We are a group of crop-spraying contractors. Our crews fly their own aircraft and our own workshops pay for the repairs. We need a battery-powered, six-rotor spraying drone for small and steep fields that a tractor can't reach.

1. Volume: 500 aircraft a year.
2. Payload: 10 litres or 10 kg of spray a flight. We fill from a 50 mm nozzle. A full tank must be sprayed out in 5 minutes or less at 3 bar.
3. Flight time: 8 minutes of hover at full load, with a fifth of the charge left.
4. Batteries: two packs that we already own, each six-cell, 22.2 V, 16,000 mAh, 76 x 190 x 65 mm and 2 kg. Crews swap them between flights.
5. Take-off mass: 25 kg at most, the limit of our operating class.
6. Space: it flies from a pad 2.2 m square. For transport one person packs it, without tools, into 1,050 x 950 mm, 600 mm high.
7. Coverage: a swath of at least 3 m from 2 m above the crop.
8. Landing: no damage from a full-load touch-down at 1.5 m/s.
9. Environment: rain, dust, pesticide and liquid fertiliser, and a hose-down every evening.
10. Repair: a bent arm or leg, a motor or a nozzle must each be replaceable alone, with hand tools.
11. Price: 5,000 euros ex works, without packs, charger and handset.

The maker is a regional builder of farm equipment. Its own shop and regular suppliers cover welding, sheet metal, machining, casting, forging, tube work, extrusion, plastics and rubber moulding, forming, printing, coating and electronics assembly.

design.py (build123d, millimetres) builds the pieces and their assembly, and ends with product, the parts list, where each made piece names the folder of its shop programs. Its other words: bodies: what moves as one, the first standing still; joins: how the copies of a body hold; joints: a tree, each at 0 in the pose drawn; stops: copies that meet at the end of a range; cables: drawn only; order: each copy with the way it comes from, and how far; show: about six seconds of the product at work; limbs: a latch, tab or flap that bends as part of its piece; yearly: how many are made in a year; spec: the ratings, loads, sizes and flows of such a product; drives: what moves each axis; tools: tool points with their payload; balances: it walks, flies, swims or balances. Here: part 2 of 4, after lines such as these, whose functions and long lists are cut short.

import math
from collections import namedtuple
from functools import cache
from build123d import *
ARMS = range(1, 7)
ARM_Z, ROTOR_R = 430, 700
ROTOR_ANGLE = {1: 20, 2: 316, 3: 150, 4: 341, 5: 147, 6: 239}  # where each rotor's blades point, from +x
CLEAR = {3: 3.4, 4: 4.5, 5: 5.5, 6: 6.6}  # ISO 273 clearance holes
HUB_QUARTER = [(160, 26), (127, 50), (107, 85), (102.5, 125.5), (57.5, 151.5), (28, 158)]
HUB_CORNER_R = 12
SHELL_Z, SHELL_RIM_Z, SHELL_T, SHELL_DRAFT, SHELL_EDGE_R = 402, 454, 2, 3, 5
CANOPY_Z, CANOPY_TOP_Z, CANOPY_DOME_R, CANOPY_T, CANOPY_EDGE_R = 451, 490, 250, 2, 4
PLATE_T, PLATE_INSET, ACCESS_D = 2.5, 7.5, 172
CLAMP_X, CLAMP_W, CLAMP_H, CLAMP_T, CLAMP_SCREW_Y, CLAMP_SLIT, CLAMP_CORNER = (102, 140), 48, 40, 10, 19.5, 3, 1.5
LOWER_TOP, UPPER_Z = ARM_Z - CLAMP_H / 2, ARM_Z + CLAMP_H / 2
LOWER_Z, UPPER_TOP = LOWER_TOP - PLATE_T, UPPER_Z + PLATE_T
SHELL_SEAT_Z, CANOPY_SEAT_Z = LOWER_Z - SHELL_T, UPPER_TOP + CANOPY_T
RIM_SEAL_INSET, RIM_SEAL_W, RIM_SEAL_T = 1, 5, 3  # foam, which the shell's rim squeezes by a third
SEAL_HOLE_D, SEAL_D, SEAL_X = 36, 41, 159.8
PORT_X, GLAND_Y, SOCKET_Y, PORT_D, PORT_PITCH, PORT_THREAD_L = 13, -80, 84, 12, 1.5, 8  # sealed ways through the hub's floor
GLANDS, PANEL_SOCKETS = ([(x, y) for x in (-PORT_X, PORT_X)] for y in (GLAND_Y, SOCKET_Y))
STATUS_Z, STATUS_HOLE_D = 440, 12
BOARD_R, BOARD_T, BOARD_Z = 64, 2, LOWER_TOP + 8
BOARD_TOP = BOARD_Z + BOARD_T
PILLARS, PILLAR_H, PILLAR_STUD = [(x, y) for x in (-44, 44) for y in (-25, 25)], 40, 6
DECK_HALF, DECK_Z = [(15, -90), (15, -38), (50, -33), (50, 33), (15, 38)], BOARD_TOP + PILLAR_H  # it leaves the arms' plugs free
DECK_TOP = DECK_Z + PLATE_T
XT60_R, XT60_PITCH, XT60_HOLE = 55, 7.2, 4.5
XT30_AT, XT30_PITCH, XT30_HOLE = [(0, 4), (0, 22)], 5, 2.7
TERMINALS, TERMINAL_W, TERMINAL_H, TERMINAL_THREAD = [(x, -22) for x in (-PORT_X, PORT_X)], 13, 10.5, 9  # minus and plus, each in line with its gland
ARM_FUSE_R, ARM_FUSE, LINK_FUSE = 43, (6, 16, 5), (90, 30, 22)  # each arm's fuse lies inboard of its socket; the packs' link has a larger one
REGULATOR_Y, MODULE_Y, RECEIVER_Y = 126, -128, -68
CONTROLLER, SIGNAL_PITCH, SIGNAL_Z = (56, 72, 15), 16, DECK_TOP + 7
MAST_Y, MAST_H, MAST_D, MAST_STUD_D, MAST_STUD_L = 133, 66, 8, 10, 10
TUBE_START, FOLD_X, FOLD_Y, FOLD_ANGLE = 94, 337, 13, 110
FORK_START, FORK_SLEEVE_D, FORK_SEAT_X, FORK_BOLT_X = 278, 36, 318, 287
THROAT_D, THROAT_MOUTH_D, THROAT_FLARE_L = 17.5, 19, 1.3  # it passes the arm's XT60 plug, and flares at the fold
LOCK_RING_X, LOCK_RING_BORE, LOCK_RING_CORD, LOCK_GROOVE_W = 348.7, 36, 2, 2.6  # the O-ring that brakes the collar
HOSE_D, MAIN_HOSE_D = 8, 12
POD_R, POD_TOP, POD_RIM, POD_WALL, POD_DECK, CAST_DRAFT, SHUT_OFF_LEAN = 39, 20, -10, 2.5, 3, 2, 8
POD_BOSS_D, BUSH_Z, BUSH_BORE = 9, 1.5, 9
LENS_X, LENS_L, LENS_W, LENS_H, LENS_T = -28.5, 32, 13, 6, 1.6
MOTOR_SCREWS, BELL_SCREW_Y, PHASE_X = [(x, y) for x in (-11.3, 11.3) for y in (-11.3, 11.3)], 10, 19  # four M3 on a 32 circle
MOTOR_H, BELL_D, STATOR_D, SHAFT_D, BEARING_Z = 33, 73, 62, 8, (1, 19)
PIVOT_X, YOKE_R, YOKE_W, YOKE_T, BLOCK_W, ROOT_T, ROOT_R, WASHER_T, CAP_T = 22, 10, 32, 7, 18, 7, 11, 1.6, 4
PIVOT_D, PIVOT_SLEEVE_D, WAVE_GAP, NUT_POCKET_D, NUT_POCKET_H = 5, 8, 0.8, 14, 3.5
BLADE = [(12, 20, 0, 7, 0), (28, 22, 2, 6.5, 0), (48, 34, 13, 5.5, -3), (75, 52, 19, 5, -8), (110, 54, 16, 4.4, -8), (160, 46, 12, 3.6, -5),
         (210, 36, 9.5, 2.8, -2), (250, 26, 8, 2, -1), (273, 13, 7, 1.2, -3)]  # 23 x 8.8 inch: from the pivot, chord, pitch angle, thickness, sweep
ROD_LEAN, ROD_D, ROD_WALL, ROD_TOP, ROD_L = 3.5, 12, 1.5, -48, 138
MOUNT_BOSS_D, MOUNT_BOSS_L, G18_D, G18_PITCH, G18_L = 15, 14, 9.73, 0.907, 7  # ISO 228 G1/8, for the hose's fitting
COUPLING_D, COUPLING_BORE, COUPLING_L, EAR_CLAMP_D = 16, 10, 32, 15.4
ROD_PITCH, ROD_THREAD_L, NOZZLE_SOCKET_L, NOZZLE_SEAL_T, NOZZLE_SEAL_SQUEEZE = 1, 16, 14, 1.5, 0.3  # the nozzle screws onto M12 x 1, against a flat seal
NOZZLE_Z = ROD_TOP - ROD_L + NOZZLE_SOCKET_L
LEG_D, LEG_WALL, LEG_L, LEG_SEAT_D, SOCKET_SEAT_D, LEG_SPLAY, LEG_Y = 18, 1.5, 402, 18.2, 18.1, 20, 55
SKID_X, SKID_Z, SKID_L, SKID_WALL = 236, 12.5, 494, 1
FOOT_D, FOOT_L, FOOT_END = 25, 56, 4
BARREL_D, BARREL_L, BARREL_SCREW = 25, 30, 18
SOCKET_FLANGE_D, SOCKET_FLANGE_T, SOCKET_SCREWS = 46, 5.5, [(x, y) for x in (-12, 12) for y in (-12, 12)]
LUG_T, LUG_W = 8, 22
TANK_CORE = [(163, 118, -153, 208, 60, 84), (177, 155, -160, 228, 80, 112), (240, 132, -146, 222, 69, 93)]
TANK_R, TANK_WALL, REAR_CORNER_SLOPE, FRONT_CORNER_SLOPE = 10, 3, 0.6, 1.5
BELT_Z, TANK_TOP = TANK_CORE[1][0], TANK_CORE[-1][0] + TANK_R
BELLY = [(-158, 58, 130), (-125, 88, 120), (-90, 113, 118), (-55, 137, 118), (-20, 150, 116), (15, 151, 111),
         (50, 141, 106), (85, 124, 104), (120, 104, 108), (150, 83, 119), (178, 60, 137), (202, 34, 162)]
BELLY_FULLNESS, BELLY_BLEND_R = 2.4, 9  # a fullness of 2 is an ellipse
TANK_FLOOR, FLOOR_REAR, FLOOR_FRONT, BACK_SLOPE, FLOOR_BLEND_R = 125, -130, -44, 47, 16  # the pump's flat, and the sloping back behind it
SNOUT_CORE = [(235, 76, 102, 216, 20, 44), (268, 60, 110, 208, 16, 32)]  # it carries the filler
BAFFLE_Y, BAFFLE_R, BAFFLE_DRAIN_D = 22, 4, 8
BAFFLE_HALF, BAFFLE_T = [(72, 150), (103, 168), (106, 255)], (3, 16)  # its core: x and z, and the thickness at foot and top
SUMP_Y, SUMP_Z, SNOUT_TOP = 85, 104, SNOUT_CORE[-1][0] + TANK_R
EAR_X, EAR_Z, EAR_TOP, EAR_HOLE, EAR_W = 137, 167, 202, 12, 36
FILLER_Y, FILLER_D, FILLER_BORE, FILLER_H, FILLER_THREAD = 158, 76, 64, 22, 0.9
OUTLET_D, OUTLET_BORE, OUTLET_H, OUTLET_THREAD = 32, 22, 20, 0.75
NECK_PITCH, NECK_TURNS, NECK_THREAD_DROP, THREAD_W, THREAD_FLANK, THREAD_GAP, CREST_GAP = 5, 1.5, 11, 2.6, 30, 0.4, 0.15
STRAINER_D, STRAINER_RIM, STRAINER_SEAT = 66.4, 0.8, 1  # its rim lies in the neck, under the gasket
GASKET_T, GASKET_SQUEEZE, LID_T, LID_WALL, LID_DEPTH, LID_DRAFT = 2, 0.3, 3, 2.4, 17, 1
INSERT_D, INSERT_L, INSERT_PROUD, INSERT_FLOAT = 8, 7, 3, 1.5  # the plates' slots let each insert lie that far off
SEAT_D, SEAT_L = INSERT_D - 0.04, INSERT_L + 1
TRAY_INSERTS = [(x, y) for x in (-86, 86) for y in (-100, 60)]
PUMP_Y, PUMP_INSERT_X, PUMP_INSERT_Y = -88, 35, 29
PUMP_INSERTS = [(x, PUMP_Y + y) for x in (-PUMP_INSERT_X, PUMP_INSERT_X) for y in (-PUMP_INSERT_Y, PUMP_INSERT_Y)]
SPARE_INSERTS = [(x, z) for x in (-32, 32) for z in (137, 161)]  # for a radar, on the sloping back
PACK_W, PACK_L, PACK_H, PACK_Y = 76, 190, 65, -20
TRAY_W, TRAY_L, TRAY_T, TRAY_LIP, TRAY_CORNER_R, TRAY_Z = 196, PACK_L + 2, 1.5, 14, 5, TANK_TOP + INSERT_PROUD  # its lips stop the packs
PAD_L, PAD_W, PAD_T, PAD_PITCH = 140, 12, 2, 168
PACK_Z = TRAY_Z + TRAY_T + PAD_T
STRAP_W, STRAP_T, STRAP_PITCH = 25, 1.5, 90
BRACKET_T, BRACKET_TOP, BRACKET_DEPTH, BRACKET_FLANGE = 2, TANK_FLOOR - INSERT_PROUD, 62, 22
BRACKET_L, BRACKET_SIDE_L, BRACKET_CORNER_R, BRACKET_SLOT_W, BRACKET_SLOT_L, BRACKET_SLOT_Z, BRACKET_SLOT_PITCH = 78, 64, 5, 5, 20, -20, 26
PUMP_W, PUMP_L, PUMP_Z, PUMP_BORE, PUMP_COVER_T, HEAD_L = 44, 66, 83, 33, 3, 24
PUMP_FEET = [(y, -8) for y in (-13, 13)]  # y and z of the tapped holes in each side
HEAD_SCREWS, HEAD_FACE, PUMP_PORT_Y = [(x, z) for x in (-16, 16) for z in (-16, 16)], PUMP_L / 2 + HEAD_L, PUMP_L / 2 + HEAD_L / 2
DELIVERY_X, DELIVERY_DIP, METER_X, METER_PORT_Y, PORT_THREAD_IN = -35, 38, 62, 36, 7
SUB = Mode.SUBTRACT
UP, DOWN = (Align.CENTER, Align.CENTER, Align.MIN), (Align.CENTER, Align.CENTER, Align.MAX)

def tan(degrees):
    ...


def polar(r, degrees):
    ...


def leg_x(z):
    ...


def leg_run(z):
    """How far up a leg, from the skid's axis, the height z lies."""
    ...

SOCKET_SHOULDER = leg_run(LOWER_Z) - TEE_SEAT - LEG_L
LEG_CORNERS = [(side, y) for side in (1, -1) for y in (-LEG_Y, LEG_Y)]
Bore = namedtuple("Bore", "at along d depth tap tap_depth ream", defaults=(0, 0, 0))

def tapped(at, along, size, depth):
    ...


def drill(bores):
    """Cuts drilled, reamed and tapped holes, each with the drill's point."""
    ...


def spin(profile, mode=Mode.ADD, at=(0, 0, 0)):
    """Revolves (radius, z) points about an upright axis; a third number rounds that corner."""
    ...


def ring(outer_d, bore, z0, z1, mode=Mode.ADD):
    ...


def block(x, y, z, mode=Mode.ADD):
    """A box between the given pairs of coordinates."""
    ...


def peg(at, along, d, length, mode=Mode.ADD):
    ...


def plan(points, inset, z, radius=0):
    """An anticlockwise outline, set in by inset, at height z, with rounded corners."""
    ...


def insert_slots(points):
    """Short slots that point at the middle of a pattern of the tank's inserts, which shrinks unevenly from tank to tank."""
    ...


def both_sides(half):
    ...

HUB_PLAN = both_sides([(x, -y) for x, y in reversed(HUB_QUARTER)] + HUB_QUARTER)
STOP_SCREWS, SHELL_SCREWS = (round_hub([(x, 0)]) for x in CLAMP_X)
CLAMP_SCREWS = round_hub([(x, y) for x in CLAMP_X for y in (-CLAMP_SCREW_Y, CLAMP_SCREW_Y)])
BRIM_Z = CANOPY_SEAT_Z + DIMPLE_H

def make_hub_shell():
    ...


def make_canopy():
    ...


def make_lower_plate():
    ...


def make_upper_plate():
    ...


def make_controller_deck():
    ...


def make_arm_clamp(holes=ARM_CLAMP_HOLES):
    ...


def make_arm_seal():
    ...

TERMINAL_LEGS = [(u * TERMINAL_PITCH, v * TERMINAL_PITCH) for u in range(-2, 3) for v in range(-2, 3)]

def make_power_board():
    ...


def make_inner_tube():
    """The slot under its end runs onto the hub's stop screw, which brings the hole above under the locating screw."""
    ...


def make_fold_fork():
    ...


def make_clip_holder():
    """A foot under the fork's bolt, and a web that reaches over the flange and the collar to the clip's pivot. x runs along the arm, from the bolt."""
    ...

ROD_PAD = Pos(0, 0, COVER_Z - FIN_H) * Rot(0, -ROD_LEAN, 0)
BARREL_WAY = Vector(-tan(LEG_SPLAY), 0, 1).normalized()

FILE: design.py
def make_skid_foot():
    grip = LEG_D / 2 - 0.25
    with BuildPart() as p:
        spin([(0, 0), (FOOT_D / 2, 0, 7), (FOOT_D / 2, 24, 30), (grip + 1.2, FOOT_L), (grip, FOOT_L), (grip, FOOT_END), (0, FOOT_END)])
    return p.part


def barrel_holes(depth, seat_d):
    """The leg's seat in a slanting barrel, and the cross screw that is tapped in its far wall."""
    at = BARREL_WAY * BARREL_SCREW
    return [Bore(tuple(BARREL_WAY * BARREL_L), tuple(-BARREL_WAY), LEG_D, depth, ream=seat_d),
            Bore(tuple(at - Vector(0, BARREL_D / 2 + 1)), (0, 1, 0), 3.2, 7), tapped(tuple(at + Vector(0, BARREL_D / 2 + 1)), (0, -1, 0), 3, 7)]


def barrel():
    """A tube that slants up from z = 0 as a leg does, on the plate that stands there."""
    with Locations(Plane(BARREL_WAY * -6, z_dir=BARREL_WAY)):
        Cone(BARREL_D / 2 + 0.5, BARREL_D / 2 - 0.3, BARREL_L + 6, align=UP)
        Cone(LEG_D / 2 - 1.6, LEG_D / 2 - 0.4, BARREL_L + 6, align=UP, mode=SUB)
    split(bisect_by=Plane.XY)


SOCKET_HOLES = [*barrel_holes(round(BARREL_L - SOCKET_SHOULDER, 2), SOCKET_SEAT_D),  # the leg ends on a shoulder
                *[tapped((x, y, 0), (0, 0, 1), 3, SOCKET_FLANGE_T + 1) for x, y in SOCKET_SCREWS]]
LUG_X = EAR_X - leg_x(EAR_TOP)
TANK_CLAMP_HOLES = barrel_holes(BARREL_L + 5, LEG_SEAT_D) + [tapped((LUG_X, 0, 0), (0, 0, 1), 6, LUG_T + 2)]


def make_leg_socket(holes=SOCKET_HOLES):
    with BuildPart() as p:
        Cone(SOCKET_FLANGE_D / 2, SOCKET_FLANGE_D / 2 - SOCKET_FLANGE_T * tan(LEG_SPLAY + CAST_DRAFT), SOCKET_FLANGE_T, align=UP)
        barrel()
        drill(holes)
    return p.part


def make_tank_clamp(holes=TANK_CLAMP_HOLES):
    with BuildPart() as p:
        for z in (0, LUG_T):
            with BuildSketch(Plane.XY.offset(z)):
                with Locations((LUG_X / 2 - z * tan(LEG_SPLAY), 0)):
                    SlotCenterToCenter(-LUG_X, LUG_W - 2 * z * tan(CAST_DRAFT + 1))
        loft(ruled=True)
        barrel()
        drill(holes)
    return p.part


# Tank

def faceted(rows, wall):
    """A core through level eight-sided rims, rounded all over."""
    rims = [[(x, y, z) for x, y in both_sides([(half - rear_corner, rear), (half, rear + rear_corner * REAR_CORNER_SLOPE),
                                               (half, front - front_corner * FRONT_CORNER_SLOPE), (half - front_corner, front)])]
            for z, half, rear, front, rear_corner, front_corner in rows]
    facets = [rims[0], rims[-1], *[[a[i - 1], a[i], b[i], b[i - 1]] for a, b in zip(rims, rims[1:]) for i in range(len(a))]]
    with BuildPart() as p:
        add(Solid(Shell([Face(Wire.make_polygon(corners)) for corners in facets])))
        offset(amount=TANK_R - wall, kind=Kind.ARC)
    return p.part


def belly(wall):
    """A loft through full, round sections that hang from the belt line, less a wall."""
    def spot(row, degrees):
        y, half, keel = BELLY[max(0, min(row, len(BELLY) - 1))]
        u, v = polar(1, degrees)
        size = (abs(u) ** BELLY_FULLNESS + abs(v) ** BELLY_FULLNESS) ** (-1 / BELLY_FULLNESS)
        return Vector(half * u * size, y, BELT_Z - (BELT_Z - keel) * v * size)

    def inside(row, degrees):
        along_section = spot(row, degrees + 1) - spot(row, degrees - 1)
        inward = (spot(row + 1, degrees) - spot(row - 1, degrees)).cross(along_section).normalized()
        return spot(row, degrees) + Vector(inward.X, 0, inward.Z) * (wall / (1 - inward.Y ** 2))

    with BuildPart() as p:
        sections = []
        for row in range(len(BELLY)):
            points = [inside(row, degrees) for degrees in range(0, 181, 15)]
            sections.append(Face(Wire([Edge.make_spline(points, parameters=list(range(len(points)))), Edge.make_line(points[-1], points[0])])))
        loft(sections)
    return p.part


def back_slope(x, z):
    """A place on the tank's sloping back, z outward."""
    return Plane((x, FLOOR_REAR - (z - TANK_FLOOR) / tan(BACK_SLOPE), z), x_dir=(1, 0, 0), z_dir=(0, *polar(1, 270 - BACK_SLOPE)))


def thread_ridge(r, depth, z, turns):
    """A right-handed ridge on a round wall of radius r, from z upward. It stands outward, or inward if depth is negative."""
    root = -math.copysign(0.5, depth)
    with BuildPart() as p:
        with BuildLine() as path:
            Helix(NECK_PITCH, NECK_PITCH * turns, r, center=(0, 0, z))
        with BuildSketch(Plane.XZ):
            Polygon(*[(r + h, z + side * (THREAD_W / 2 - h * math.copysign(tan(THREAD_FLANK), depth)))
                      for h, side in ((root, -1), (0.85 * depth, -1), (depth, 0), (0.85 * depth, 1), (root, 1))], align=None)
        sweep(path=path.line, is_frenet=True)
    return Rot(0, 0, 25) * p.part


def neck(d, height, grip, wall, seat=0):
    """A neck on a flared foot, less a wall. It leaves the mould shut at its mouth, where the strainer's seat may be sunk."""
    r, flare, floor = d / 2 - wall, 3 - wall * tan(22.5), height - seat - wall
    mouth = [(r, height), (STRAINER_D / 2 + 0.4, height), (STRAINER_D / 2 + 0.3, floor)] if seat and not wall else [(r, floor)]
    with BuildPart() as p:
        spin([(0, -12), (r + flare + 6, -12), (r + flare + 6, -6), (r, flare), *mouth, (0, floor)])
        if not wall:
            add(thread_ridge(r, grip + THREAD_GAP - CREST_GAP, height - NECK_THREAD_DROP, NECK_TURNS))
    return p.part


FILLER, OUTLET = Pos(0, FILLER_Y, SNOUT_TOP), Pos(0, SUMP_Y, SUMP_Z) * Rot(180, 0, 0)
TANK_INSERTS = [*[Plane((x, y, TANK_TOP)) for x, y in TRAY_INSERTS], *[Plane((x, y, TANK_FLOOR), z_dir=(0, 0, -1)) for x, y in PUMP_INSERTS]]
SPARE_SEATS = [back_slope(x, z) for x, z in SPARE_INSERTS]


def baffle(wall):
    """The room outside the tank that the baffle folds round, grown by a wall."""
    (_, low), (_, high) = BAFFLE_HALF[0], BAFFLE_HALF[-1]
    with BuildPart() as p:
        for plane, half, mode in ((Plane.XZ, BAFFLE_HALF, Mode.ADD), (Plane.YZ, [(BAFFLE_T[0] / 2, low), (BAFFLE_T[1] / 2, high)], Mode.INTERSECT)):
            with BuildSketch(plane):
                Polygon(*both_sides(half), align=None)
            extrude(amount=BAFFLE_HALF[-1][0] + 1, both=True, mode=mode)
        offset(amount=BAFFLE_R + wall, kind=Kind.ARC)
    return Pos(0, BAFFLE_Y) * p.part


@cache
def tank_body(wall):
    """The tank as a solid, less a wall all round."""
    with BuildPart() as p:
        add([faceted(TANK_CORE, wall), belly(wall)])
        fillet(p.faces().filter_by(GeomType.BSPLINE).edges(), BELLY_BLEND_R + wall)
        add(faceted(SNOUT_CORE, wall))
        with BuildSketch(Plane.YZ) as flats:
            back, ramp = back_slope(0, TANK_TOP).origin, (FLOOR_FRONT + 120, TANK_FLOOR - 40)
            Polygon((back.Y, back.Z), (back.Y, ramp[1]), ramp, (FLOOR_FRONT, TANK_FLOOR), (FLOOR_REAR, TANK_FLOOR), align=None)
            for y in (FLOOR_REAR, FLOOR_FRONT):
                fillet(flats.vertices().sort_by_distance((y, TANK_FLOOR))[0], FLOOR_BLEND_R)
            if wall:
                offset(amount=wall)
        extrude(amount=2 * EAR_X, both=True, mode=SUB)
        add([FILLER * neck(FILLER_D, FILLER_H, FILLER_THREAD, wall, STRAINER_SEAT), OUTLET * neck(OUTLET_D, OUTLET_H, OUTLET_THREAD, wall)])
        for side, y in LEG_CORNERS:
            with BuildPart(mode=SUB) as pocket:
                with BuildSketch(Plane.XY.offset(EAR_TOP - wall)):
                    with Locations((side * (EAR_X + 24), y)):
                        SlotCenterToCenter(50, EAR_W + 2 * wall)
                extrude(amount=TANK_TOP - EAR_TOP + 10, taper=-3)
                chamfer(pocket.faces().sort_by(Axis.Z)[0].edges(), 2 + 0.6 * wall)
            at = (side * EAR_X, y, EAR_Z)
            spin([(0, -50), (16 + wall, -50), (12.5 + wall, 0.4 * wall - 1.5), (11 + 0.4 * wall, wall), (EAR_HOLE / 2 + wall, wall),
                  (EAR_HOLE / 2 + wall, EAR_TOP - EAR_Z + 1), (0, EAR_TOP - EAR_Z + 1)], SUB, at)
        add(baffle(wall), mode=SUB)
        with Locations((0, BAFFLE_Y, BAFFLE_HALF[0][1])):
            Cone(BAFFLE_DRAIN_D / 2 + 1 + wall, BAFFLE_DRAIN_D / 2 + wall, BAFFLE_HALF[0][1] - SUMP_Z, align=DOWN, mode=SUB)
        for seat in TANK_INSERTS + SPARE_SEATS:
            with BuildPart(seat, mode=SUB) as boss:
                Cylinder(SEAT_D / 2 + wall, 2 * (SEAT_L + wall))
                if wall:
                    chamfer(boss.edges().filter_by(GeomType.CIRCLE), wall / 2)
    return p.part


TANK_OPENINGS = [Bore((0, FILLER_Y, SNOUT_TOP + FILLER_H), (0, 0, -1), FILLER_BORE, TANK_WALL + 4),
                 Bore((0, SUMP_Y, SUMP_Z - OUTLET_H), (0, 0, 1), OUTLET_BORE, TANK_WALL + 3)]


def make_tank():
    with BuildPart() as p:
        add(tank_body(0))
        add(tank_body(TANK_WALL), mode=SUB)
        drill(TANK_OPENINGS)
    return p.part


VENT_D = 6
VENT_HOLE = [Bore((0, 0, LID_T), (0, 0, -1), VENT_D, LID_T + 1)]
G14_D, G14_PITCH = 13.16, 1.337  # ISO 228 G1/4, for the outlet elbow
DRAIN_HOLE = [Bore((0, 0, LID_T + 4), (0, 0, -1), 11.8, LID_T + 9, G14_D, LID_T + 7)]


def lid_bore(d, grip):
    return d + 2 * (grip + THREAD_GAP)


def lid(d, grip, ribs, boss, holes):
    """A ribbed screw cap for a neck of diameter d; z = 0 is the underside of its crown. Its ridge bears under the neck's."""
    bore, draft = lid_bore(d, grip) / 2, LID_DEPTH * tan(LID_DRAFT) / 2
    r, under = bore + LID_WALL, THREAD_W - (grip + THREAD_GAP) * tan(THREAD_FLANK) + 0.05
    with BuildPart() as p:
        spin([(0, LID_T), (r - 0.2, LID_T, 2), (r + 0.1, -LID_DEPTH), (bore + draft, -LID_DEPTH), (bore - draft, 0), (0, 0)])
        with Locations((0, 0, -LID_DEPTH)), PolarLocations(r - 0.4, ribs):
            Cone(1.5, 1.2, LID_DEPTH, align=UP)
        add(thread_ridge(bore, -grip, GASKET_SQUEEZE - GASKET_T - NECK_THREAD_DROP - under, NECK_TURNS - 0.25))
        if boss:
            spin([(0, LID_T), (9.5, LID_T), (9.3, LID_T + boss), (0, LID_T + boss)])
            spin([(0, 0), (5.2, 0), (5.4, LID_T + boss), (0, LID_T + boss)], SUB)
        drill(holes)
    return p.part


def make_filler_cap(holes=VENT_HOLE):
    return lid(FILLER_D, FILLER_THREAD, 18, 0, holes)


def make_outlet_cap(holes=DRAIN_HOLE):
    return lid(OUTLET_D, OUTLET_THREAD, 12, 4, holes)


def gasket(d, bore):
    with BuildPart() as p:
        ring(d + 0.2, bore, 0, GASKET_T)
    return p.part


def make_filler_gasket():
    return gasket(lid_bore(FILLER_D, FILLER_THREAD), FILLER_BORE)


def make_outlet_gasket():
    return gasket(lid_bore(OUTLET_D, OUTLET_THREAD), OUTLET_BORE)


STRAP_X = PACK_W + 0.5 + STRAP_T / 2


def tray_openings():
    with BuildSketch(mode=Mode.PRIVATE) as s:
        with Locations((0, PACK_Y)):
            with GridLocations(2 * STRAP_X, STRAP_PITCH, 2, 2):
                SlotCenterToCenter(STRAP_W + 1, 5, rotation=90)
            with GridLocations(PACK_W - 6, STRAP_PITCH, 2, 2):
                RectangleRounded(54, 60, 10)
        add(insert_slots(TRAY_INSERTS))
    return s.sketch


def make_battery_plate():
    with BuildPart() as p:
        with BuildSketch(Plane.YZ) as channel:
            with Locations((PACK_Y, 0)):
                RectangleRounded(TRAY_L + 2 * TRAY_T, 4 * TRAY_LIP, 2 * TRAY_T, align=(Align.CENTER, Align.MIN))
            with Locations((PACK_Y, TRAY_T)):
                RectangleRounded(TRAY_L, 4 * TRAY_LIP, TRAY_T, align=(Align.CENTER, Align.MIN), mode=SUB)
            Rectangle(2 * TRAY_L, 2 * (TRAY_T + TRAY_LIP), mode=Mode.INTERSECT)
        extrude(channel.sketch, TRAY_W / 2, both=True)
        fillet(p.edges().filter_by(Axis.Y).group_by(Axis.Z)[-1], TRAY_CORNER_R)
        extrude(tray_openings(), TRAY_T, both=True, mode=SUB)
    return p.part


def bracket_flange():
    """The flange's outline, out from the face that lies on the pump. Its slots let the tank's inserts lie off their places."""
    with BuildSketch(mode=Mode.PRIVATE) as s:
        Rectangle(BRACKET_FLANGE, BRACKET_L, align=(Align.MIN, Align.CENTER))
        fillet(s.vertices().group_by(Axis.X)[-1], BRACKET_CORNER_R)
        with Locations((-PUMP_W / 2, -PUMP_Y)):
            add(insert_slots(PUMP_INSERTS), mode=SUB)
    return s.sketch


def bracket_side():
    """The side's outline: x is the height over the flange's top, and y runs along the pump."""
    shoulder = -4 * BRACKET_T
    half = [(0, BRACKET_L / 2), (shoulder, BRACKET_L / 2), (shoulder - (BRACKET_L - BRACKET_SIDE_L) / 2, BRACKET_SIDE_L / 2), (-BRACKET_DEPTH, BRACKET_SIDE_L / 2)]
    with BuildSketch(mode=Mode.PRIVATE) as s:
        Polygon(*half, *[(x, -y) for x, y in reversed(half)], align=None)
        fillet(s.vertices().filter_by(lambda v: v.X < -1), BRACKET_CORNER_R)
        with Locations((BRACKET_SLOT_Z, 0)), GridLocations(0, BRACKET_SLOT_PITCH, 1, 2):
            SlotOverall(BRACKET_SLOT_L, BRACKET_SLOT_W, mode=SUB)
        with Locations(*[(PUMP_Z + z - BRACKET_TOP, y) for y, z in PUMP_FEET]):
            Circle(CLEAR[4] / 2, mode=SUB)
    return s.sketch


def make_pump_bracket():
    """An angle with its flange's top at z = 0, and at x = 0 the face that lies on the pump."""
    bend = 2 * BRACKET_T
    with BuildPart() as p:
        extrude(bracket_flange(), BRACKET_T, dir=(0, 0, -1))
        extrude(Plane((0, 0, 0), x_dir=(0, 0, 1), z_dir=(-1, 0, 0)) * bracket_side(), BRACKET_T, dir=(1, 0, 0))
        block((0, bend), (-BRACKET_L, BRACKET_L), (-bend, 0), SUB)
        with BuildSketch(Plane.XZ):
            with Locations((bend, -bend)):
                Circle(bend)
                Circle(BRACKET_T, mode=SUB)
                Rectangle(bend, bend, align=(Align.MAX, Align.MIN), mode=Mode.INTERSECT)
        extrude(amount=BRACKET_L / 2, both=True)
    return p.part


# Bought parts

SOCKET_HEAD = {3: (5.5, 3, 2.5), 4: (7, 4, 3), 5: (8.5, 5, 4), 6: (10, 6, 5)}  # head, height, key
BUTTON_HEAD = {3: (5.7, 1.65, 2), 4: (7.6, 2.2, 2.5), 5: (9.5, 2.75, 3), 6: (10.5, 3.3, 4)}
LOCK_NUT = {3: (5.5, 2.4, 4), 5: (8, 4.7, 6.2)}  # across flats, hexagon, height


def hexagon(flats, z0, z1, mode=Mode.ADD):
    with BuildSketch(Plane.XY.offset(z0)) as s:
        RegularPolygon(flats / 2, 6, major_radius=False)
    extrude(s.sketch, z1 - z0, mode=mode)


@cache
def make_screw(standard, d, length):
    head, high, key = (SOCKET_HEAD if standard == "ISO4762" else BUTTON_HEAD)[d]
    top = [(head / 2, 0.9 * high), (0.45 * head, high)] if standard == "ISO4762" else [(head / 2, 0.15 * high), (0.43 * head, 0.55 * high), (0.6 * key, high)]
    with BuildPart() as p:
        spin([(0, -length), (0.38 * d, -length), (d / 2, 0.12 * d - length), (d / 2, 0), (head / 2, 0), *top, (0, high)])
        hexagon(key, 0.45 * high, high, SUB)
    return p.part


def make_lock_nut(d):
    flats, hexagon_h, high = LOCK_NUT[d]
    with BuildPart() as p:
        hexagon(flats, 0, hexagon_h)
        spin([(0, hexagon_h), (0.47 * flats, hexagon_h), (0.4 * flats, high), (0, high)])
        peg((0, 0, 0), (0, 0, 1), d, high, SUB)
    return p.part


def make_ring(outer_d, bore, height):
    with BuildPart() as p:
        ring(outer_d, bore, 0, height)
    return p.part


def make_lock_ring():
    with BuildPart() as p:
        Torus((LOCK_RING_BORE + LOCK_RING_CORD) / 2, LOCK_RING_CORD / 2)
    return p.part


def make_dowel(d, length):
    with BuildPart() as p:
        Cylinder(d / 2, length, align=UP)
        chamfer(p.edges().filter_by(GeomType.CIRCLE), d / 10)
    return p.part


def make_board_pillar():
    with BuildPart() as p:
        hexagon(5.5, 0, BOARD_Z - LOWER_TOP)
        Cylinder(1.5, BOARD_Z - LOWER_TOP, align=UP, mode=SUB)
    return p.part


def make_deck_pillar():
    with BuildPart() as p:
        hexagon(5.5, 0, PILLAR_H)
        Cylinder(1.5, PILLAR_STUD, align=DOWN)
        peg((0, 0, PILLAR_H), (0, 0, -1), 3, 8, SUB)
    return p.part

def make_nut(flats, d, high):
    with BuildPart() as p:
        hexagon(flats, 0, high)
        Cylinder(d / 2, high, align=UP, mode=SUB)
    return p.part


MAIN_LEAD_D, GLAND_L, SOCKET_NOSE, SOCKET_NOSE_L, CABLE_PLUG_L = 6.3, 18, 4, 8, 32


def make_gland():
    """Its thread stands up from z = 0. The dome nut squeezes a seal onto the lead, and takes its pull."""
    with BuildPart() as p:
        Cylinder(PORT_D / 2, PORT_THREAD_L, align=UP)
        hexagon(15, -3.5, 0)
        hexagon(15, -13, -5.5)
        spin([(0, 0), (PORT_D / 2, 0), (PORT_D / 2, -6), (7.4, -6), (7.4, -GLAND_L, 3), (0, -GLAND_L)])
        Cylinder(MAIN_LEAD_D / 2, 2 * GLAND_L, mode=SUB)
    return p.part


def make_panel_socket():
    with BuildPart() as p:
        Cylinder(PORT_D / 2, PORT_THREAD_L, align=UP)
        hexagon(15, -SOCKET_NOSE, 0)
        Cylinder(PORT_D / 2, SOCKET_NOSE + SOCKET_NOSE_L, align=DOWN)
    return p.part


def make_cable_plug():
    with BuildPart() as p:
        spin([(0, -SOCKET_NOSE_L + 1), (PORT_D / 2, -SOCKET_NOSE_L + 1), (PORT_D / 2, 0), (7.5, 0), (7.5, -11), (6.5, -12),
              (6, -22), (3.5, -CABLE_PLUG_L), (0, -CABLE_PLUG_L)])
    return p.part


def make_canopy_seal():
    with BuildPart() as p:
        for inset, mode in ((RIM_SEAL_INSET, Mode.ADD), (RIM_SEAL_INSET + RIM_SEAL_W, SUB)):
            extrude(plan(HUB_PLAN, inset, 0, HUB_CORNER_R), RIM_SEAL_T, mode=mode)
    return p.part


def make_cable_bush():
    with BuildPart() as p:
        spin([(BUSH_BORE / 2, 0), (THROAT_D / 2 + 0.2, 0), (THROAT_D / 2 + 0.2, 6.5),
              (THROAT_D / 2 + 2, 6.5), (THROAT_D / 2 + 2, 8), (BUSH_BORE / 2, 8)])
    return p.part


def make_motor_stator():
    with BuildPart() as p:
        spin([(8, 0), (33, 0), (33, 3.5), (19.5, 3.5), (19.5, 22), (10, 22), (10, 24), (8, 24), (8, BEARING_Z[1]),
              (7, BEARING_Z[1]), (7, BEARING_Z[0] + 5), (8, BEARING_Z[0] + 5)])
        with Locations((0, 0, 7)), PolarLocations(19, 24):
            Box(STATOR_D / 2 - 19.1, 2.6, 15, align=(Align.MIN, Align.CENTER, Align.MIN))
        with Locations(*MOTOR_SCREWS):
            Cylinder(1.5, 7, align=UP, mode=SUB)
    return p.part


def make_motor_winding():
    with BuildPart() as p:
        spin([(19.5, 4.5), (29, 4.5), (29, 24.5), (19.5, 24.5)])
        with Locations((0, 0, 7)), PolarLocations(19, 24):
            Box(STATOR_D / 2 - 19, 2.6, 15, align=(Align.MIN, Align.CENTER, Align.MIN), mode=SUB)
    return p.part


def make_motor_bell():
    r, shaft = BELL_D / 2, SHAFT_D / 2
    with BuildPart() as p:
        spin([(0, -0.5), (5.2, -0.5), (5.2, BEARING_Z[0]), (shaft, BEARING_Z[0]), (shaft, 24), (5.2, 24),
              (5.2, 24.6), (16, 24.6), (17, 26.5), (r - 2.5, 26.5), (r - 2.5, 4.5),
              (r, 4.5), (r, 27), (r - 2, 29), (18, 29), (16, MOTOR_H), (shaft, MOTOR_H), (shaft, MOTOR_H + 6), (0, MOTOR_H + 6)])
        with Locations((0, 0, 6.5)), PolarLocations(STATOR_D / 2 + 0.5, 28):
            Box(3, 5.4, 16, align=(Align.MIN, Align.CENTER, Align.MIN))
        with BuildSketch(Plane.XY.offset(26.5)):
            with PolarLocations(26, 6):
                SlotOverall(18, 8, rotation=90)
        extrude(amount=5, mode=SUB)
        for side in (1, -1):
            peg((0, side * BELL_SCREW_Y, MOTOR_H), (0, 0, -1), 4, 9, SUB)
    return p.part


ESC_LEADS_X, ESC_TOP = -22, POD_RIM + 5.6
BULLETS, BULLET_D, BULLET_H = [(x, -14) for x in (-4, -11, -18)], 6, 5


def make_speed_controller():
    """Heat spreader, transistors, board, capacitors, lead terminals, three sleeved bullet sockets and the light's three diodes."""
    with BuildPart() as p:
        block((-18, 18), (-18, 18), (POD_RIM, POD_RIM + 2))
        with Locations((0, 0, POD_RIM + 2)), GridLocations(9, 12, 4, 3):
            Box(6, 8, 2, align=UP)
        with Locations((0, 0, POD_RIM + 4)):
            Cylinder(26.5, 1.6, align=UP)
        block((LENS_X - 3.5, 0), (-11, 11), (POD_RIM + 4, ESC_TOP))
        with Locations((LENS_X, 0, POD_RIM + 2.5)), GridLocations(0, 8, 1, 3):
            Box(4, 4, 1.5, align=UP)
        block((ESC_LEADS_X, ESC_LEADS_X + 5), (-6, 6), (ESC_TOP, 7))
        with Locations(*[(x, y, ESC_TOP) for x, y in BULLETS]):
            Cylinder(BULLET_D / 2, BULLET_H, align=UP)
        block((6, 16), (-16, -6), (ESC_TOP, ESC_TOP + 1.5))
        for y in (6, 17):
            peg((-11, y, ESC_TOP + 4.8), (1, 0, 0), 10, 22)
    return p.part


def make_blade(hand):
    """hand 1 lifts when it turns anticlockwise. The pivot is the origin and the tip lies along +x."""
    with BuildPart() as p:
        sections = []
        for x, chord, pitch, thick, sweep in BLADE:
            camber = 0.035 * chord * pitch / 19
            top = [(chord * u, thick / 2 * v + camber * (1 - 4 * u * u)) for u, v in ((0.42, 0.65), (0.2, 1), (-0.15, 0.8))]
            under = [(chord * u, -thick / 2 * v + camber * (1 - 4 * u * u)) for u, v in ((-0.15, 0.8), (0.2, 1), (0.42, 0.65))]
            outline = [(-chord / 2, -0.25), *under, (chord / 2, 0), *top, (-chord / 2, 0.25)]
            points = [Vector(x, hand * (v.X + sweep), v.Y) for v in (Vector(q).rotate(Axis.Z, pitch) for q in outline)]
            sections.append(Face(Wire([Edge.make_spline(points, parameters=list(range(9))), Edge.make_line(points[-1], points[0])])))
        loft(sections)
        with BuildSketch(Plane.XY.offset(-ROOT_T / 2)):
            with Locations((5, 0)):
                SlotCenterToCenter(10, 2 * ROOT_R)
            Circle(PIVOT_SLEEVE_D / 2 + 0.05, mode=SUB)
        extrude(amount=ROOT_T)
    return p.part


XT = {30: (10.2, 5.2, 6, 10), 60: (15.6, 8.1, 8, 16), 150: (26, 13, 22, 30)}  # width, thickness, height of socket and of plug


def keyed(size, inset, z0, z1, mode=Mode.ADD):
    """An XT housing. Its chamfered end, toward -y, is the minus pole."""
    w, t = XT[size][0] / 2, XT[size][1] / 2
    extrude(plan([(t, w), (-t, w), (-t, t / 2 - w), (-t / 2, -w), (t / 2, -w), (t, t / 2 - w)], inset, z0), z1 - z0, mode=mode)


def make_xt_socket(size, pitch=0, pin=0):
    high = XT[size][2]
    with BuildPart() as p:
        keyed(size, 0, 0, high)
        keyed(size, 0.9, high, high + 6)
        for side in (1, -1) if pin else ():
            peg((0, side * pitch / 2, 0), (0, 0, -1), pin - 0.2, BOARD_T + 1)
    return p.part


def make_xt_plug(size):
    with BuildPart() as p:
        keyed(size, 0, 0, XT[size][3])
        keyed(size, 0.92, 0, 6.2, SUB)
    return p.part


def make_terminal():
    with BuildPart() as p:
        Box(TERMINAL_W, TERMINAL_W, TERMINAL_H, align=UP)
        peg((0, 0, TERMINAL_H), (0, 0, -1), 6, TERMINAL_THREAD, SUB)
        with Locations(*TERMINAL_LEGS):
            Box(1, 1, BOARD_T + 1, align=DOWN)
    return p.part


def make_arm_fuse():
    with BuildPart() as p:
        Box(*ARM_FUSE, align=UP)
    return p.part


def make_link_fuse():
    """A sealed holder that hangs under the hub's floor, with a lead at each end."""
    with BuildPart() as p:
        Box(*LINK_FUSE, align=DOWN)
        fillet(p.edges().filter_by(Axis.Z), 4)
    return p.part


CABLE_LUG_L, CABLE_LUG_T, LUG_BARREL_X, LUG_BARREL_D = 24, 2, 9, 8


def make_cable_lug():
    with BuildPart() as p:
        Cylinder(TERMINAL_W / 2, CABLE_LUG_T, align=UP)
        block((0, LUG_BARREL_X + 2), (-2, 2), (0.8, CABLE_LUG_T))
        block((0, LUG_BARREL_X), (-4, 4), (0, CABLE_LUG_T))
        peg((LUG_BARREL_X, 0, LUG_BARREL_D / 2), (1, 0, 0), LUG_BARREL_D, CABLE_LUG_L - LUG_BARREL_X)
        Cylinder(3.2, CABLE_LUG_T, align=UP, mode=SUB)
    return p.part


SIGNAL_PLUG, SIGNAL_PLUG_IN = (8, 4, 9), 4  # width, height, length
# The flight controller's sockets, z outward: right, front, left and rear, three each
SIGNAL_SOCKETS = [Rot(0, 0, 90 * side) * Plane((CONTROLLER[side % 2] / 2, y, SIGNAL_Z - DECK_TOP), x_dir=(0, 1, 0), z_dir=(1, 0, 0)).location
                  for side in range(4) for y in (-SIGNAL_PITCH, 0, SIGNAL_PITCH)]


def make_signal_plug():
    """A cut corner keys it."""
    w, h = SIGNAL_PLUG[0] / 2, SIGNAL_PLUG[1] / 2
    with BuildPart() as p:
        extrude(plan([(-w, -h), (w, -h), (w, h - 1.5), (w - 1.5, h), (-w, h)], 0, -SIGNAL_PLUG_IN), SIGNAL_PLUG[2])
    return p.part


def make_flight_controller():
    plug = make_signal_plug()
    with BuildPart() as p:
        Box(*CONTROLLER, align=UP)
        chamfer(p.faces().sort_by(Axis.Z)[-1].edges(), 1.5)
        add([place * plug for place in SIGNAL_SOCKETS], mode=SUB)
    return p.part


def make_module(width, length, height, fins=0):
    """A cased unit, with sockets in its ends and cooling fins on top."""
    with BuildPart() as p:
        Box(width, length, height, align=UP)
        chamfer(p.faces().sort_by(Axis.Z)[-1].edges(), 1.5)
        with Locations((0, 0, 2)), GridLocations(width / 3.5, length, 3, 2):
            Box(width / 5, 4, 3, align=UP, mode=SUB)
        if fins:
            with Locations((0, 0, height)), GridLocations(width / (fins + 1), 0, fins, 1):
                Box(2.5, length, 6, align=DOWN, mode=SUB)
    return p.part


def make_antenna():
    with BuildPart() as p:
        spin([(0, 0), (20, 0), (20, 11, 4), (0, 11)])
    return p.part


def make_antenna_mast():
    """Stud, foot, tube and platform; the lead runs up inside."""
    with BuildPart() as p:
        spin([(2.5, -MAST_STUD_L), (MAST_STUD_D / 2, -MAST_STUD_L), (MAST_STUD_D / 2, 0), (10, 0), (10, 3), (6, 6), (6, 14), (MAST_D / 2, 15),
              (MAST_D / 2, MAST_H - 6), (15, MAST_H - 2), (15, MAST_H), (2.5, MAST_H)])
    return p.part


def make_status_light():
    with BuildPart() as p:
        spin([(0, -6), (STATUS_HOLE_D / 2, -6), (STATUS_HOLE_D / 2, 0), (9, 0), (9, 6, 4), (0, 6)])
    return p.part


def make_battery():
    with BuildPart() as p:
        Box(PACK_W, PACK_L, PACK_H, align=UP)
        fillet(p.edges(), 4)
    return p.part


def make_battery_pad():
    with BuildPart() as p:
        Box(PAD_L, PAD_W, PAD_T, align=UP)
    return p.part


def make_battery_strap():
    under = PACK_Z - TRAY_Z
    with BuildPart() as p:
        with BuildSketch(Plane.XZ):
            with Locations((0, (PACK_H - under) / 2)):
                RectangleRounded(2 * STRAP_X + STRAP_T, PACK_H + under + 2 * STRAP_T, 2.5)
                RectangleRounded(2 * STRAP_X - STRAP_T, PACK_H + under, 1, mode=SUB)
        extrude(amount=STRAP_W / 2, both=True)
        block((-12, 12), (-STRAP_W / 2 - 3, STRAP_W / 2 + 3), (PACK_H + STRAP_T, PACK_H + 5))
    return p.part


def make_tank_insert(shoulder_d, proud):
    with BuildPart() as p:
        spin([(0, -INSERT_L), (INSERT_D / 2, -INSERT_L), (INSERT_D / 2, 0), (shoulder_d / 2, 0),
              (shoulder_d / 2, proud), (2, proud), (2, 1.5 - INSERT_L), (0, 1.5 - INSERT_L)])
    return p.part


def make_strainer():
    r = FILLER_BORE / 2 - 0.3
    with BuildPart() as p:
        spin([(0, -58), (r - 7, -58), (r, -3), (r, 0), (STRAINER_D / 2, 0), (STRAINER_D / 2, STRAINER_RIM),
              (r - 1, STRAINER_RIM), (r - 1, -3), (r - 8, -57), (0, -57)])
        with Locations((0, 0, -58)), PolarLocations(14, 6):
            Cylinder(5, 1, align=UP, mode=SUB)
    return p.part


def make_vent():
    """A rubber duckbill: it lets air into the tank, and no liquid out."""
    neck = VENT_D / 2 + 0.25
    with BuildPart() as p:
        spin([(1.5, 1.5), (5, 1.5), (5.5, 0), (neck, 0), (neck, -LID_T), (neck + 0.7, -LID_T), (neck - 0.7, -LID_T - 2),
              (1.2, -LID_T - 8), (0.5, -LID_T - 8), (1.5, -LID_T - 2)])
    return p.part


def push_port(at, along, hose, length):
    """A push-fit barrel with its release ring."""
    peg(at, along, hose + 6, length - 3)
    peg(at, along, hose + 3, length)
    peg(Vector(at) + Vector(along) * (length - 1.5), along, hose + 5.5, 1.5)


ELBOW_DROP, ELBOW_L, PORT_L, FITTING_L, BRANCH_PITCH = 17, 26, 22, 22, 17


def make_outlet_elbow():
    with BuildPart() as p:
        Cylinder(G14_D / 2, 7, align=UP)
        hexagon(17, -5, 0)
        Cylinder(6.5, ELBOW_DROP, align=DOWN)
        push_port((-8, 0, -ELBOW_DROP), (1, 0, 0), MAIN_HOSE_D, ELBOW_L + 8)
        peg((0, 0, 7), (0, 0, -1), 8, ELBOW_DROP + 9, SUB)
        peg((-2, 0, -ELBOW_DROP), (1, 0, 0), 9, ELBOW_L + 2, SUB)
    return p.part


def make_arm_branch():
    """One hose comes in from below, and two leave side by side."""
    with BuildPart() as p:
        with BuildSketch(Plane.XY.offset(-4)):
            SlotCenterToCenter(BRANCH_PITCH + 1, HOSE_D + 6, rotation=90)
        extrude(amount=10)
        push_port((0, 0, -4), (0, 0, -1), HOSE_D, PORT_L - 4)
        peg((0, 0, 1), (0, 0, -1), 6, PORT_L + 1, SUB)
        for y in (-BRANCH_PITCH / 2, BRANCH_PITCH / 2):
            push_port((0, y, 6), (0, 0, 1), HOSE_D, PORT_L - 6)
            peg((0, y, 1), (0, 0, 1), 6, PORT_L, SUB)
        peg((0, -BRANCH_PITCH / 2 - 3.5, 1), (0, 1, 0), 7, BRANCH_PITCH + 7, SUB)
    return p.part


def make_feed_branch():
    """The pump's hose comes in along +x, and two thinner ones leave side by side along z."""
    with BuildPart() as p:
        block((-7, 7), (-9, BRANCH_PITCH + 7), (-9, 9))
        fillet(p.edges().filter_by(Axis.X), 5)
        push_port((-6, 0, 0), (-1, 0, 0), MAIN_HOSE_D - 1, PORT_L)
        for y in (0, BRANCH_PITCH):
            push_port((0, y, 8), (0, 0, 1), HOSE_D - 0.1, PORT_L - 8)
            peg((0, y, 0), (0, 0, 1), 6, PORT_L, SUB)
        peg((0, -4, 0), (0, 1, 0), 7, BRANCH_PITCH + 8, SUB)
        peg((0, 0, 0), (-1, 0, 0), 7.5, PORT_L + 6, SUB)
    return p.part


def make_rod_fitting():
    with BuildPart() as p:
        Cylinder(G18_D / 2, G18_L, align=DOWN)
        hexagon(13, 0, 5)
        push_port((0, 0, 5), (0, 0, 1), HOSE_D - 1, FITTING_L - 5)
        peg((0, 0, -G18_L), (0, 0, 1), 5, FITTING_L + G18_L, SUB)
    return p.part


BRANCH_GAP = LEG_D / 2 + HOSE_D / 2 + 3  # from a leg's axis to that of the hose branch that is tied to it


def make_cable_tie():
    with BuildPart() as p:
        for grow, mode in ((1.1, Mode.ADD), (0, SUB)):
            with BuildSketch(mode=Mode.PRIVATE) as loop:
                a, b = LEG_D / 2 + grow, HOSE_D / 2 + 3 + grow
                lean = math.degrees(math.acos((a - b) / BRANCH_GAP))
                Circle(a)
                with Locations((BRANCH_GAP, 0)):
                    Circle(b)
                (x0, y0), (x1, y1) = polar(a, lean), polar(b, lean)
                Polygon((x0, -y0), (BRANCH_GAP + x1, -y1), (BRANCH_GAP + x1, y1), (x0, y0), align=None)
            extrude(loop.sketch, 1.8, both=True, mode=mode)
        block((-LEG_D / 2 - 4.5, -LEG_D / 2 - 0.4), (-2.5, 2.5), (-2.5, 2.5))
    return p.part


def make_ear_clamp():
    with BuildPart() as p:
        ring(EAR_CLAMP_D + 1.2, EAR_CLAMP_D, -3.5, 3.5)
        block((EAR_CLAMP_D / 2 + 0.2, EAR_CLAMP_D / 2 + 3), (-2, 2), (-3.5, 3.5))
    return p.part


def make_nozzle_body():
    """The rod's threaded socket, with the drip valve's diaphragm cap toward -x."""
    with BuildPart() as p:
        spin([(0, 0), (8, 0), (8, -17), (7, -18), (7, -36), (0, -36)])
        peg((0, 0, -19), (-1, 0, 0), 13, 14)
        with BuildSketch(Plane((-11, 0, -19), z_dir=(-1, 0, 0))):
            RegularPolygon(12.5, 12)
        extrude(amount=12)
        peg((-11, 0, -19), (-1, 0, 0), 16, 16)
        Cylinder(ROD_D / 2, NOZZLE_SOCKET_L + NOZZLE_SEAL_T - NOZZLE_SEAL_SQUEEZE, align=DOWN, mode=SUB)
        Cylinder(3, 36, align=DOWN, mode=SUB)
    return p.part


def make_nozzle_cap():
    with BuildPart() as p:
        spin([(7, -31), (9.5, -31), (9.5, -45), (7.5, -49), (4.5, -49), (4.5, -39), (7, -39)])
        for side in (1, -1):
            block((-1.5, 1.5), (side * 9, side * 12.5), (-44, -31))
        with Locations((0, 0, -44)), PolarLocations(9.4, 10):
            Cylinder(1, 13, align=UP)
    return p.part


def make_nozzle_tip():
    """Its fan spreads along x."""
    with BuildPart() as p:
        spin([(3, -36), (7, -36), (7, -39), (4.5, -39), (4.5, -53, 2), (0.6, -53), (0.6, -50), (3, -47)])
        block((-5, 5), (-0.5, 0.5), (-53, -51.5), SUB)
    return p.part


PUMP_INLET_X, DELIVERY_WAY = PUMP_W / 2 + 6, Vector(0, *polar(1, 180 + DELIVERY_DIP))


def pump_section():
    with BuildSketch(Plane.XZ, mode=Mode.PRIVATE) as s:
        RectangleRounded(PUMP_W, PUMP_W, 4)
    return s.sketch


def make_pump_body():
    """One square housing holds the motor, aft, and the eccentric. The shaft lies along y."""
    end = PUMP_L / 2
    with BuildPart() as p:
        extrude(pump_section(), end, both=True)
        with Locations((0, 0, -PUMP_W / 2)), GridLocations(7, 0, 5, 1):
            Box(3, PUMP_L - 24, 3, mode=SUB)  # cooling grooves
        peg((0, -end, 0), (0, 1, 0), PUMP_BORE, 34, SUB)
        peg((0, -end + 10, 0), (0, 1, 0), 24, 24)  # stator
        peg((0, 10, 0), (0, 1, 0), 26, 18, SUB)
        peg((0, -end, 0), (0, 1, 0), 6.06, PUMP_L - 5, SUB)
        peg((0, 24, 0), (0, 0, -1), 3, PUMP_W, SUB)  # drain
        for x, z in HEAD_SCREWS:
            peg((x, end, z), (0, -1, 0), 3, 8, SUB)
        for side in (1, -1):
            for y, z in PUMP_FEET:
                peg((side * PUMP_W / 2, y, z), (-side, 0, 0), 4, 6.5, SUB)
    return p.part


def make_pump_cover():
    """The motor's end plate, which cools its speed controller. Its spigot is pressed into the housing."""
    with BuildPart() as p:
        with BuildSketch(Plane.XZ.offset(PUMP_L / 2)):
            RectangleRounded(PUMP_W - 6, PUMP_W - 10, 4)
        extrude(amount=PUMP_COVER_T)
        peg((0, -PUMP_L / 2, 0), (0, -1, 0), 14, PUMP_COVER_T + 2)
        peg((0, -PUMP_L / 2, 0), (0, 1, 0), PUMP_BORE + 0.04, PUMP_COVER_T)
    return p.part


def make_pump_rotor():
    back = 6 - PUMP_L / 2
    with BuildPart() as p:
        peg((0, back, 0), (0, 1, 0), 30, 26)
        peg((0, back + 3.9, 0), (0, 1, 0), 25, 23, SUB)
        peg((0, back, 0), (0, 1, 0), 6, 52)
        peg((0, 10.1, 1.5), (0, 1, 0), 19, 9.9)
    return p.part


def make_pump_head():
    """The inlet is a G1/4 port on the right; the outlet is an elbow on the left, which points aft and down."""
    with BuildPart() as p:
        extrude(Pos(0, HEAD_FACE) * pump_section(), HEAD_L)
        for x, z in HEAD_SCREWS:
            peg((x, HEAD_FACE, z), (0, -1, 0), CLEAR[3], HEAD_L, SUB)
        peg((0, HEAD_FACE, 0), (0, 1, 0), 24, 8)  # bypass valve
        peg((0, PUMP_PORT_Y, 0), (1, 0, 0), 19, PUMP_INLET_X)
        peg((0, PUMP_PORT_Y, 0), (-1, 0, 0), 15, -DELIVERY_X)
        push_port(Vector(DELIVERY_X, PUMP_PORT_Y) - DELIVERY_WAY * 9, DELIVERY_WAY, MAIN_HOSE_D, PORT_L + 9)
        peg((DELIVERY_X, PUMP_PORT_Y, 0), (1, 0, 0), 6.5, 2 * PUMP_W, SUB)
        peg(Vector(DELIVERY_X, PUMP_PORT_Y) - DELIVERY_WAY * 4, DELIVERY_WAY, 8, PORT_L + 4, SUB)
        peg((PUMP_INLET_X, PUMP_PORT_Y, 0), (-1, 0, 0), G14_D, PORT_THREAD_IN + 2, SUB)
        peg((0, PUMP_PORT_Y - 8, 0), (0, 1, 0), 28, 16, SUB)
    return p.part


def make_flow_meter():
    """The hose comes in along -y, and the liquid leaves along -x through a threaded stub."""
    shoulder = PUMP_INLET_X - METER_X
    with BuildPart() as p:
        Cylinder(17, 22)
        chamfer(p.edges().filter_by(GeomType.CIRCLE), 2)
        push_port((0, 0, 0), (0, 1, 0), MAIN_HOSE_D, METER_PORT_Y)
        peg((0, 0, 0), (-1, 0, 0), 15, -shoulder)
        with BuildSketch(Plane.YZ.offset(shoulder)):
            RegularPolygon(17 / 2, 6, major_radius=False)
        extrude(amount=6)
        peg((shoulder, 0, 0), (-1, 0, 0), G14_D, PORT_THREAD_IN)
        Cylinder(12, 10, mode=SUB)
        peg((0, 0, 0), (0, 1, 0), 6.5, METER_PORT_Y, SUB)
        peg((0, 0, 0), (-1, 0, 0), 6.5, METER_X, SUB)
    return p.part


# Places

FLIP = Rot(180, 0, 0)


def arm(k):
    return Rot(0, 0, 60 * k) * Pos(0, 0, ARM_Z)


def along(k, x):
    """On arm k at x, with z outward and y up."""
    return arm(k) * Plane((x, 0, 0), x_dir=(0, 1, 0), z_dir=(1, 0, 0)).location


def pod(k):
    return arm(k) * Pos(ROTOR_R, 0)


def motor(k):
    return pod(k) * Pos(0, 0, POD_TOP)


def rotor(k):
    return motor(k) * Rot(0, 0, ROTOR_ANGLE[k] - 60 * k)


def pivot(k, end, z):
    """At one of a rotor's two blade pivots, z above the yoke's underside."""
    return rotor(k) * Rot(0, 0, 180 * end) * Pos(PIVOT_X, 0, MOTOR_H + z)


def rod(k):
    return pod(k) * ROD_PAD


def nozzle(k):
    """Turned on its rod so that the fan lies across the flight path, with the drip valve inboard."""
    return rod(k) * Pos(0, 0, NOZZLE_Z) * Rot(0, 0, (90 - 60 * k) % 180 - 90)


def corner(side, y, z):
    """Where a leg's axis passes the height z; x points outward."""
    return Pos(side * leg_x(z), y, z) * Rot(0, 0, 90 - 90 * side)


def leg(side, y):
    return corner(side, y, SKID_Z) * Rot(0, -LEG_SPLAY, 0)


def socket(side, y):
    return corner(side, y, LOWER_Z) * Rot(0, 180, 0)


def on_board(k, z):
    return Rot(0, 0, 60 * k) * Pos(XT60_R, 0, BOARD_TOP + z)


def lug(x, y):
    return Pos(x, y, BOARD_TOP + TERMINAL_H) * Rot(0, 0, -90)


BARREL_SCREW_AT = Pos(BARREL_WAY * BARREL_SCREW) * Rot(90, 0, 0) * Pos(0, 0, BARREL_D / 2)
FILLER_CAP = FILLER * Pos(0, 0, FILLER_H + GASKET_T - GASKET_SQUEEZE)
OUTLET_CAP = OUTLET * Pos(0, 0, OUTLET_H + GASKET_T - GASKET_SQUEEZE)
ELBOW = OUTLET_CAP * Pos(0, 0, LID_T + 4) * FLIP * Rot(0, 0, -60)
PUMP, METER = Pos(0, PUMP_Y, PUMP_Z), Pos(METER_X, PUMP_Y + PUMP_PORT_Y, PUMP_Z)
BRACKETS = [Pos(0, PUMP_Y, BRACKET_TOP) * Rot(0, 0, turn) * Pos(PUMP_W / 2, 0) for turn in (0, 180)]
STATUS = Pos(0, (SHELL_RIM_Z - STATUS_Z) * tan(SHELL_DRAFT) - HUB_QUARTER[-1][1] - 0.5, STATUS_Z) * Rot(90, 0, 0)
PACKS = [Pos(side * (PACK_W + 1) / 2, PACK_Y, PACK_Z) for side in (-1, 1)]
MAIN_PLUGS = [Pos(-60, -126, 318) * Rot(0, -90, 0) * Rot(0, 0, 90), Pos(113, -96, 326) * Rot(0, -35, 0)]
MAST = Pos(0, MAST_Y, BRIM_Z)
LINK_FUSE_AT = Pos(-4, -117, SHELL_Z)
PORTS = [Pos(x, y, SHELL_SEAT_Z) for x, y in GLANDS + PANEL_SOCKETS]  # minus, plus, flow meter, pump
CABLE_PLUGS = [place * Pos(0, 0, -SOCKET_NOSE - 1) for place in PORTS[2:]]
SIGNAL_PLUGS = [Pos(0, 0, DECK_TOP) * place for place in SIGNAL_SOCKETS]
# Hose branches, each tied beside a rear leg: the pump's low on the right, and one high on each side for two arms
FEED_BRANCH_Z, ARM_BRANCH_Z = 94, 310
BRANCHES = [leg(side, y) * Pos(0, 0, leg_run(z)) * Rot(0, 0, turn)
        for side, y, z, turn in ((1, -LEG_Y, FEED_BRANCH_Z, 180), (1, -LEG_Y, ARM_BRANCH_Z, 0), (-1, -LEG_Y, ARM_BRANCH_Z, 0))]
BRANCH_SEATS = [place * Pos(BRANCH_GAP, 0) * Rot(0, 0, 180) for place in BRANCHES]

if __name__ == "__main__":
    def cap_screw(d, length):
        return make_screw("ISO4762", d, length)

    def button_screw(d, length):
        return make_screw("ISO7380", d, length)

    def each(piece, places):
        return [place * piece for place in places]

    assembly = Compound(children=[
        Pos(0, 0, LOWER_Z) * make_lower_plate(),  # Lower plate
        Pos(0, 0, UPPER_Z) * make_upper_plate(),  # Upper plate
        make_hub_shell(),  # Hub shell
        make_canopy(),  # Canopy
        *each(make_arm_clamp(), [along(k, x) for k in ARMS for x in CLAMP_X]),  # Arm clamp
        *each(button_screw(3, 8), [Pos(x, y, LOWER_Z) * FLIP for x, y in CLAMP_SCREWS]),  # Lower plate screw
        *each(cap_screw(3, 8), [arm(k) * Pos(x, -CLAMP_SCREW_Y, UPPER_TOP - ARM_Z) for k in ARMS for x in CLAMP_X]),  # Upper plate screw
        *each(cap_screw(3, 30), [arm(k) * Pos(x, CLAMP_SCREW_Y, UPPER_TOP - ARM_Z) for k in ARMS for x in CLAMP_X]),  # Pinch screw
        *each(cap_screw(3, 10), [arm(k) * Pos(CLAMP_X[0], 0, UPPER_TOP - ARM_Z) for k in ARMS]),  # Locating screw
        *each(button_screw(3, 10), [Pos(x, y, LOWER_Z) * FLIP for x, y in STOP_SCREWS]),  # Stop screw
        *each(button_screw(3, 8), [Pos(x, y, SHELL_SEAT_Z) * FLIP for x, y in SHELL_SCREWS]),  # Shell screw
        *each(button_screw(3, 8), [Pos(x, y, CANOPY_SEAT_Z) for x, y in SHELL_SCREWS]),  # Canopy screw
        Pos(0, 0, BRIM_Z - CANOPY_T - RIM_SEAL_T) * make_canopy_seal(),  # Canopy seal
        *each(make_gland(), PORTS[:2]),  # Gland
        PORTS[2] * make_panel_socket(),  # Meter socket
        PORTS[3] * make_panel_socket(),  # Pump socket
        *each(make_nut(15, PORT_D, 2.8), [place * Pos(0, 0, SHELL_T + PLATE_T) for place in PORTS]),  # Port nut
        CABLE_PLUGS[0] * make_cable_plug(),  # Meter plug
        CABLE_PLUGS[1] * make_cable_plug(),  # Pump plug
        STATUS * make_status_light(),  # Status light
        Pos(0, 0, BOARD_Z) * make_power_board(),  # Power board
        *each(make_board_pillar(), [Pos(x, y, LOWER_TOP) for x, y in PILLARS]),  # Board pillar
        *each(button_screw(3, 6), [Pos(x, y, LOWER_Z) * FLIP for x, y in PILLARS]),  # Pillar screw
        *each(make_deck_pillar(), [Pos(x, y, BOARD_TOP) for x, y in PILLARS]),  # Deck pillar
        *each(make_xt_socket(60, XT60_PITCH, XT60_HOLE), [on_board(k, 0) for k in ARMS]),  # Arm socket
        *each(make_xt_plug(60), [on_board(k, XT[60][2]) for k in ARMS]),  # Arm plug
        *each(make_arm_fuse(), [Rot(0, 0, 60 * k) * Pos(ARM_FUSE_R, 0, BOARD_TOP) for k in ARMS]),  # Arm fuse
        LINK_FUSE_AT * make_link_fuse(),  # Link fuse
        *each(make_xt_socket(30, XT30_PITCH, XT30_HOLE), [Pos(x, y, BOARD_TOP) * Rot(0, 0, -90) for x, y in XT30_AT]),  # Supply socket
        *each(make_xt_plug(30), [Pos(x, y, BOARD_TOP + XT[30][2]) * Rot(0, 0, -90) for x, y in XT30_AT]),  # Supply plug
        *each(make_terminal(), [Pos(x, y, BOARD_TOP) for x, y in TERMINALS]),  # Power terminal
        *each(make_cable_lug(), [lug(x, y) for x, y in TERMINALS]),  # Cable lug
        *each(make_ring(LUG_BARREL_D + 1.4, LUG_BARREL_D, CABLE_LUG_L - LUG_BARREL_X), [lug(x, y) * Pos(LUG_BARREL_X, 0, LUG_BARREL_D / 2) * Rot(0, 90, 0) for x, y in TERMINALS]),  # Lug sleeve
        *each(make_ring(12, 6.4, 0.5), [lug(x, y) * Pos(0, 0, CABLE_LUG_T) for x, y in TERMINALS]),  # Terminal washer
        *each(button_screw(6, 10), [lug(x, y) * Pos(0, 0, CABLE_LUG_T + 0.5) for x, y in TERMINALS]),  # Terminal screw
        Pos(0, 0, DECK_Z) * make_controller_deck(),  # Controller deck
        *each(cap_screw(3, 8), [Pos(x, y, DECK_TOP) for x, y in PILLARS]),  # Deck screw
        Pos(0, 0, DECK_TOP) * make_flight_controller(),  # Flight controller
        *each(make_signal_plug(), SIGNAL_PLUGS),  # Signal plug
        Pos(0, MODULE_Y, LOWER_TOP) * make_module(46, 32, 20, 6),  # Power module
        Pos(0, REGULATOR_Y, LOWER_TOP) * make_module(47, 34, 24, 6),  # Pump regulator
        Pos(0, RECEIVER_Y, DECK_TOP) * make_module(26, 38, 11),  # Radio receiver
        MAST * make_antenna_mast(),  # Antenna mast
        MAST * Pos(0, 0, -CANOPY_T) * FLIP * make_nut(16, MAST_STUD_D, 5),  # Mast nut
        MAST * Pos(0, 0, MAST_H) * make_antenna(),  # Satellite antenna

        *each(make_inner_tube(), [along(k, TUBE_START) for k in ARMS]),  # Inner tube
        *each(make_arm_seal(), [along(k, SEAL_X) for k in ARMS]),  # Arm seal
        *each(make_fold_fork(), [along(k, FOLD_X) for k in ARMS]),  # Fold fork
        *each(make_clip_holder(), [arm(k) * Pos(FORK_BOLT_X, 0) for k in ARMS]),  # Clip holder
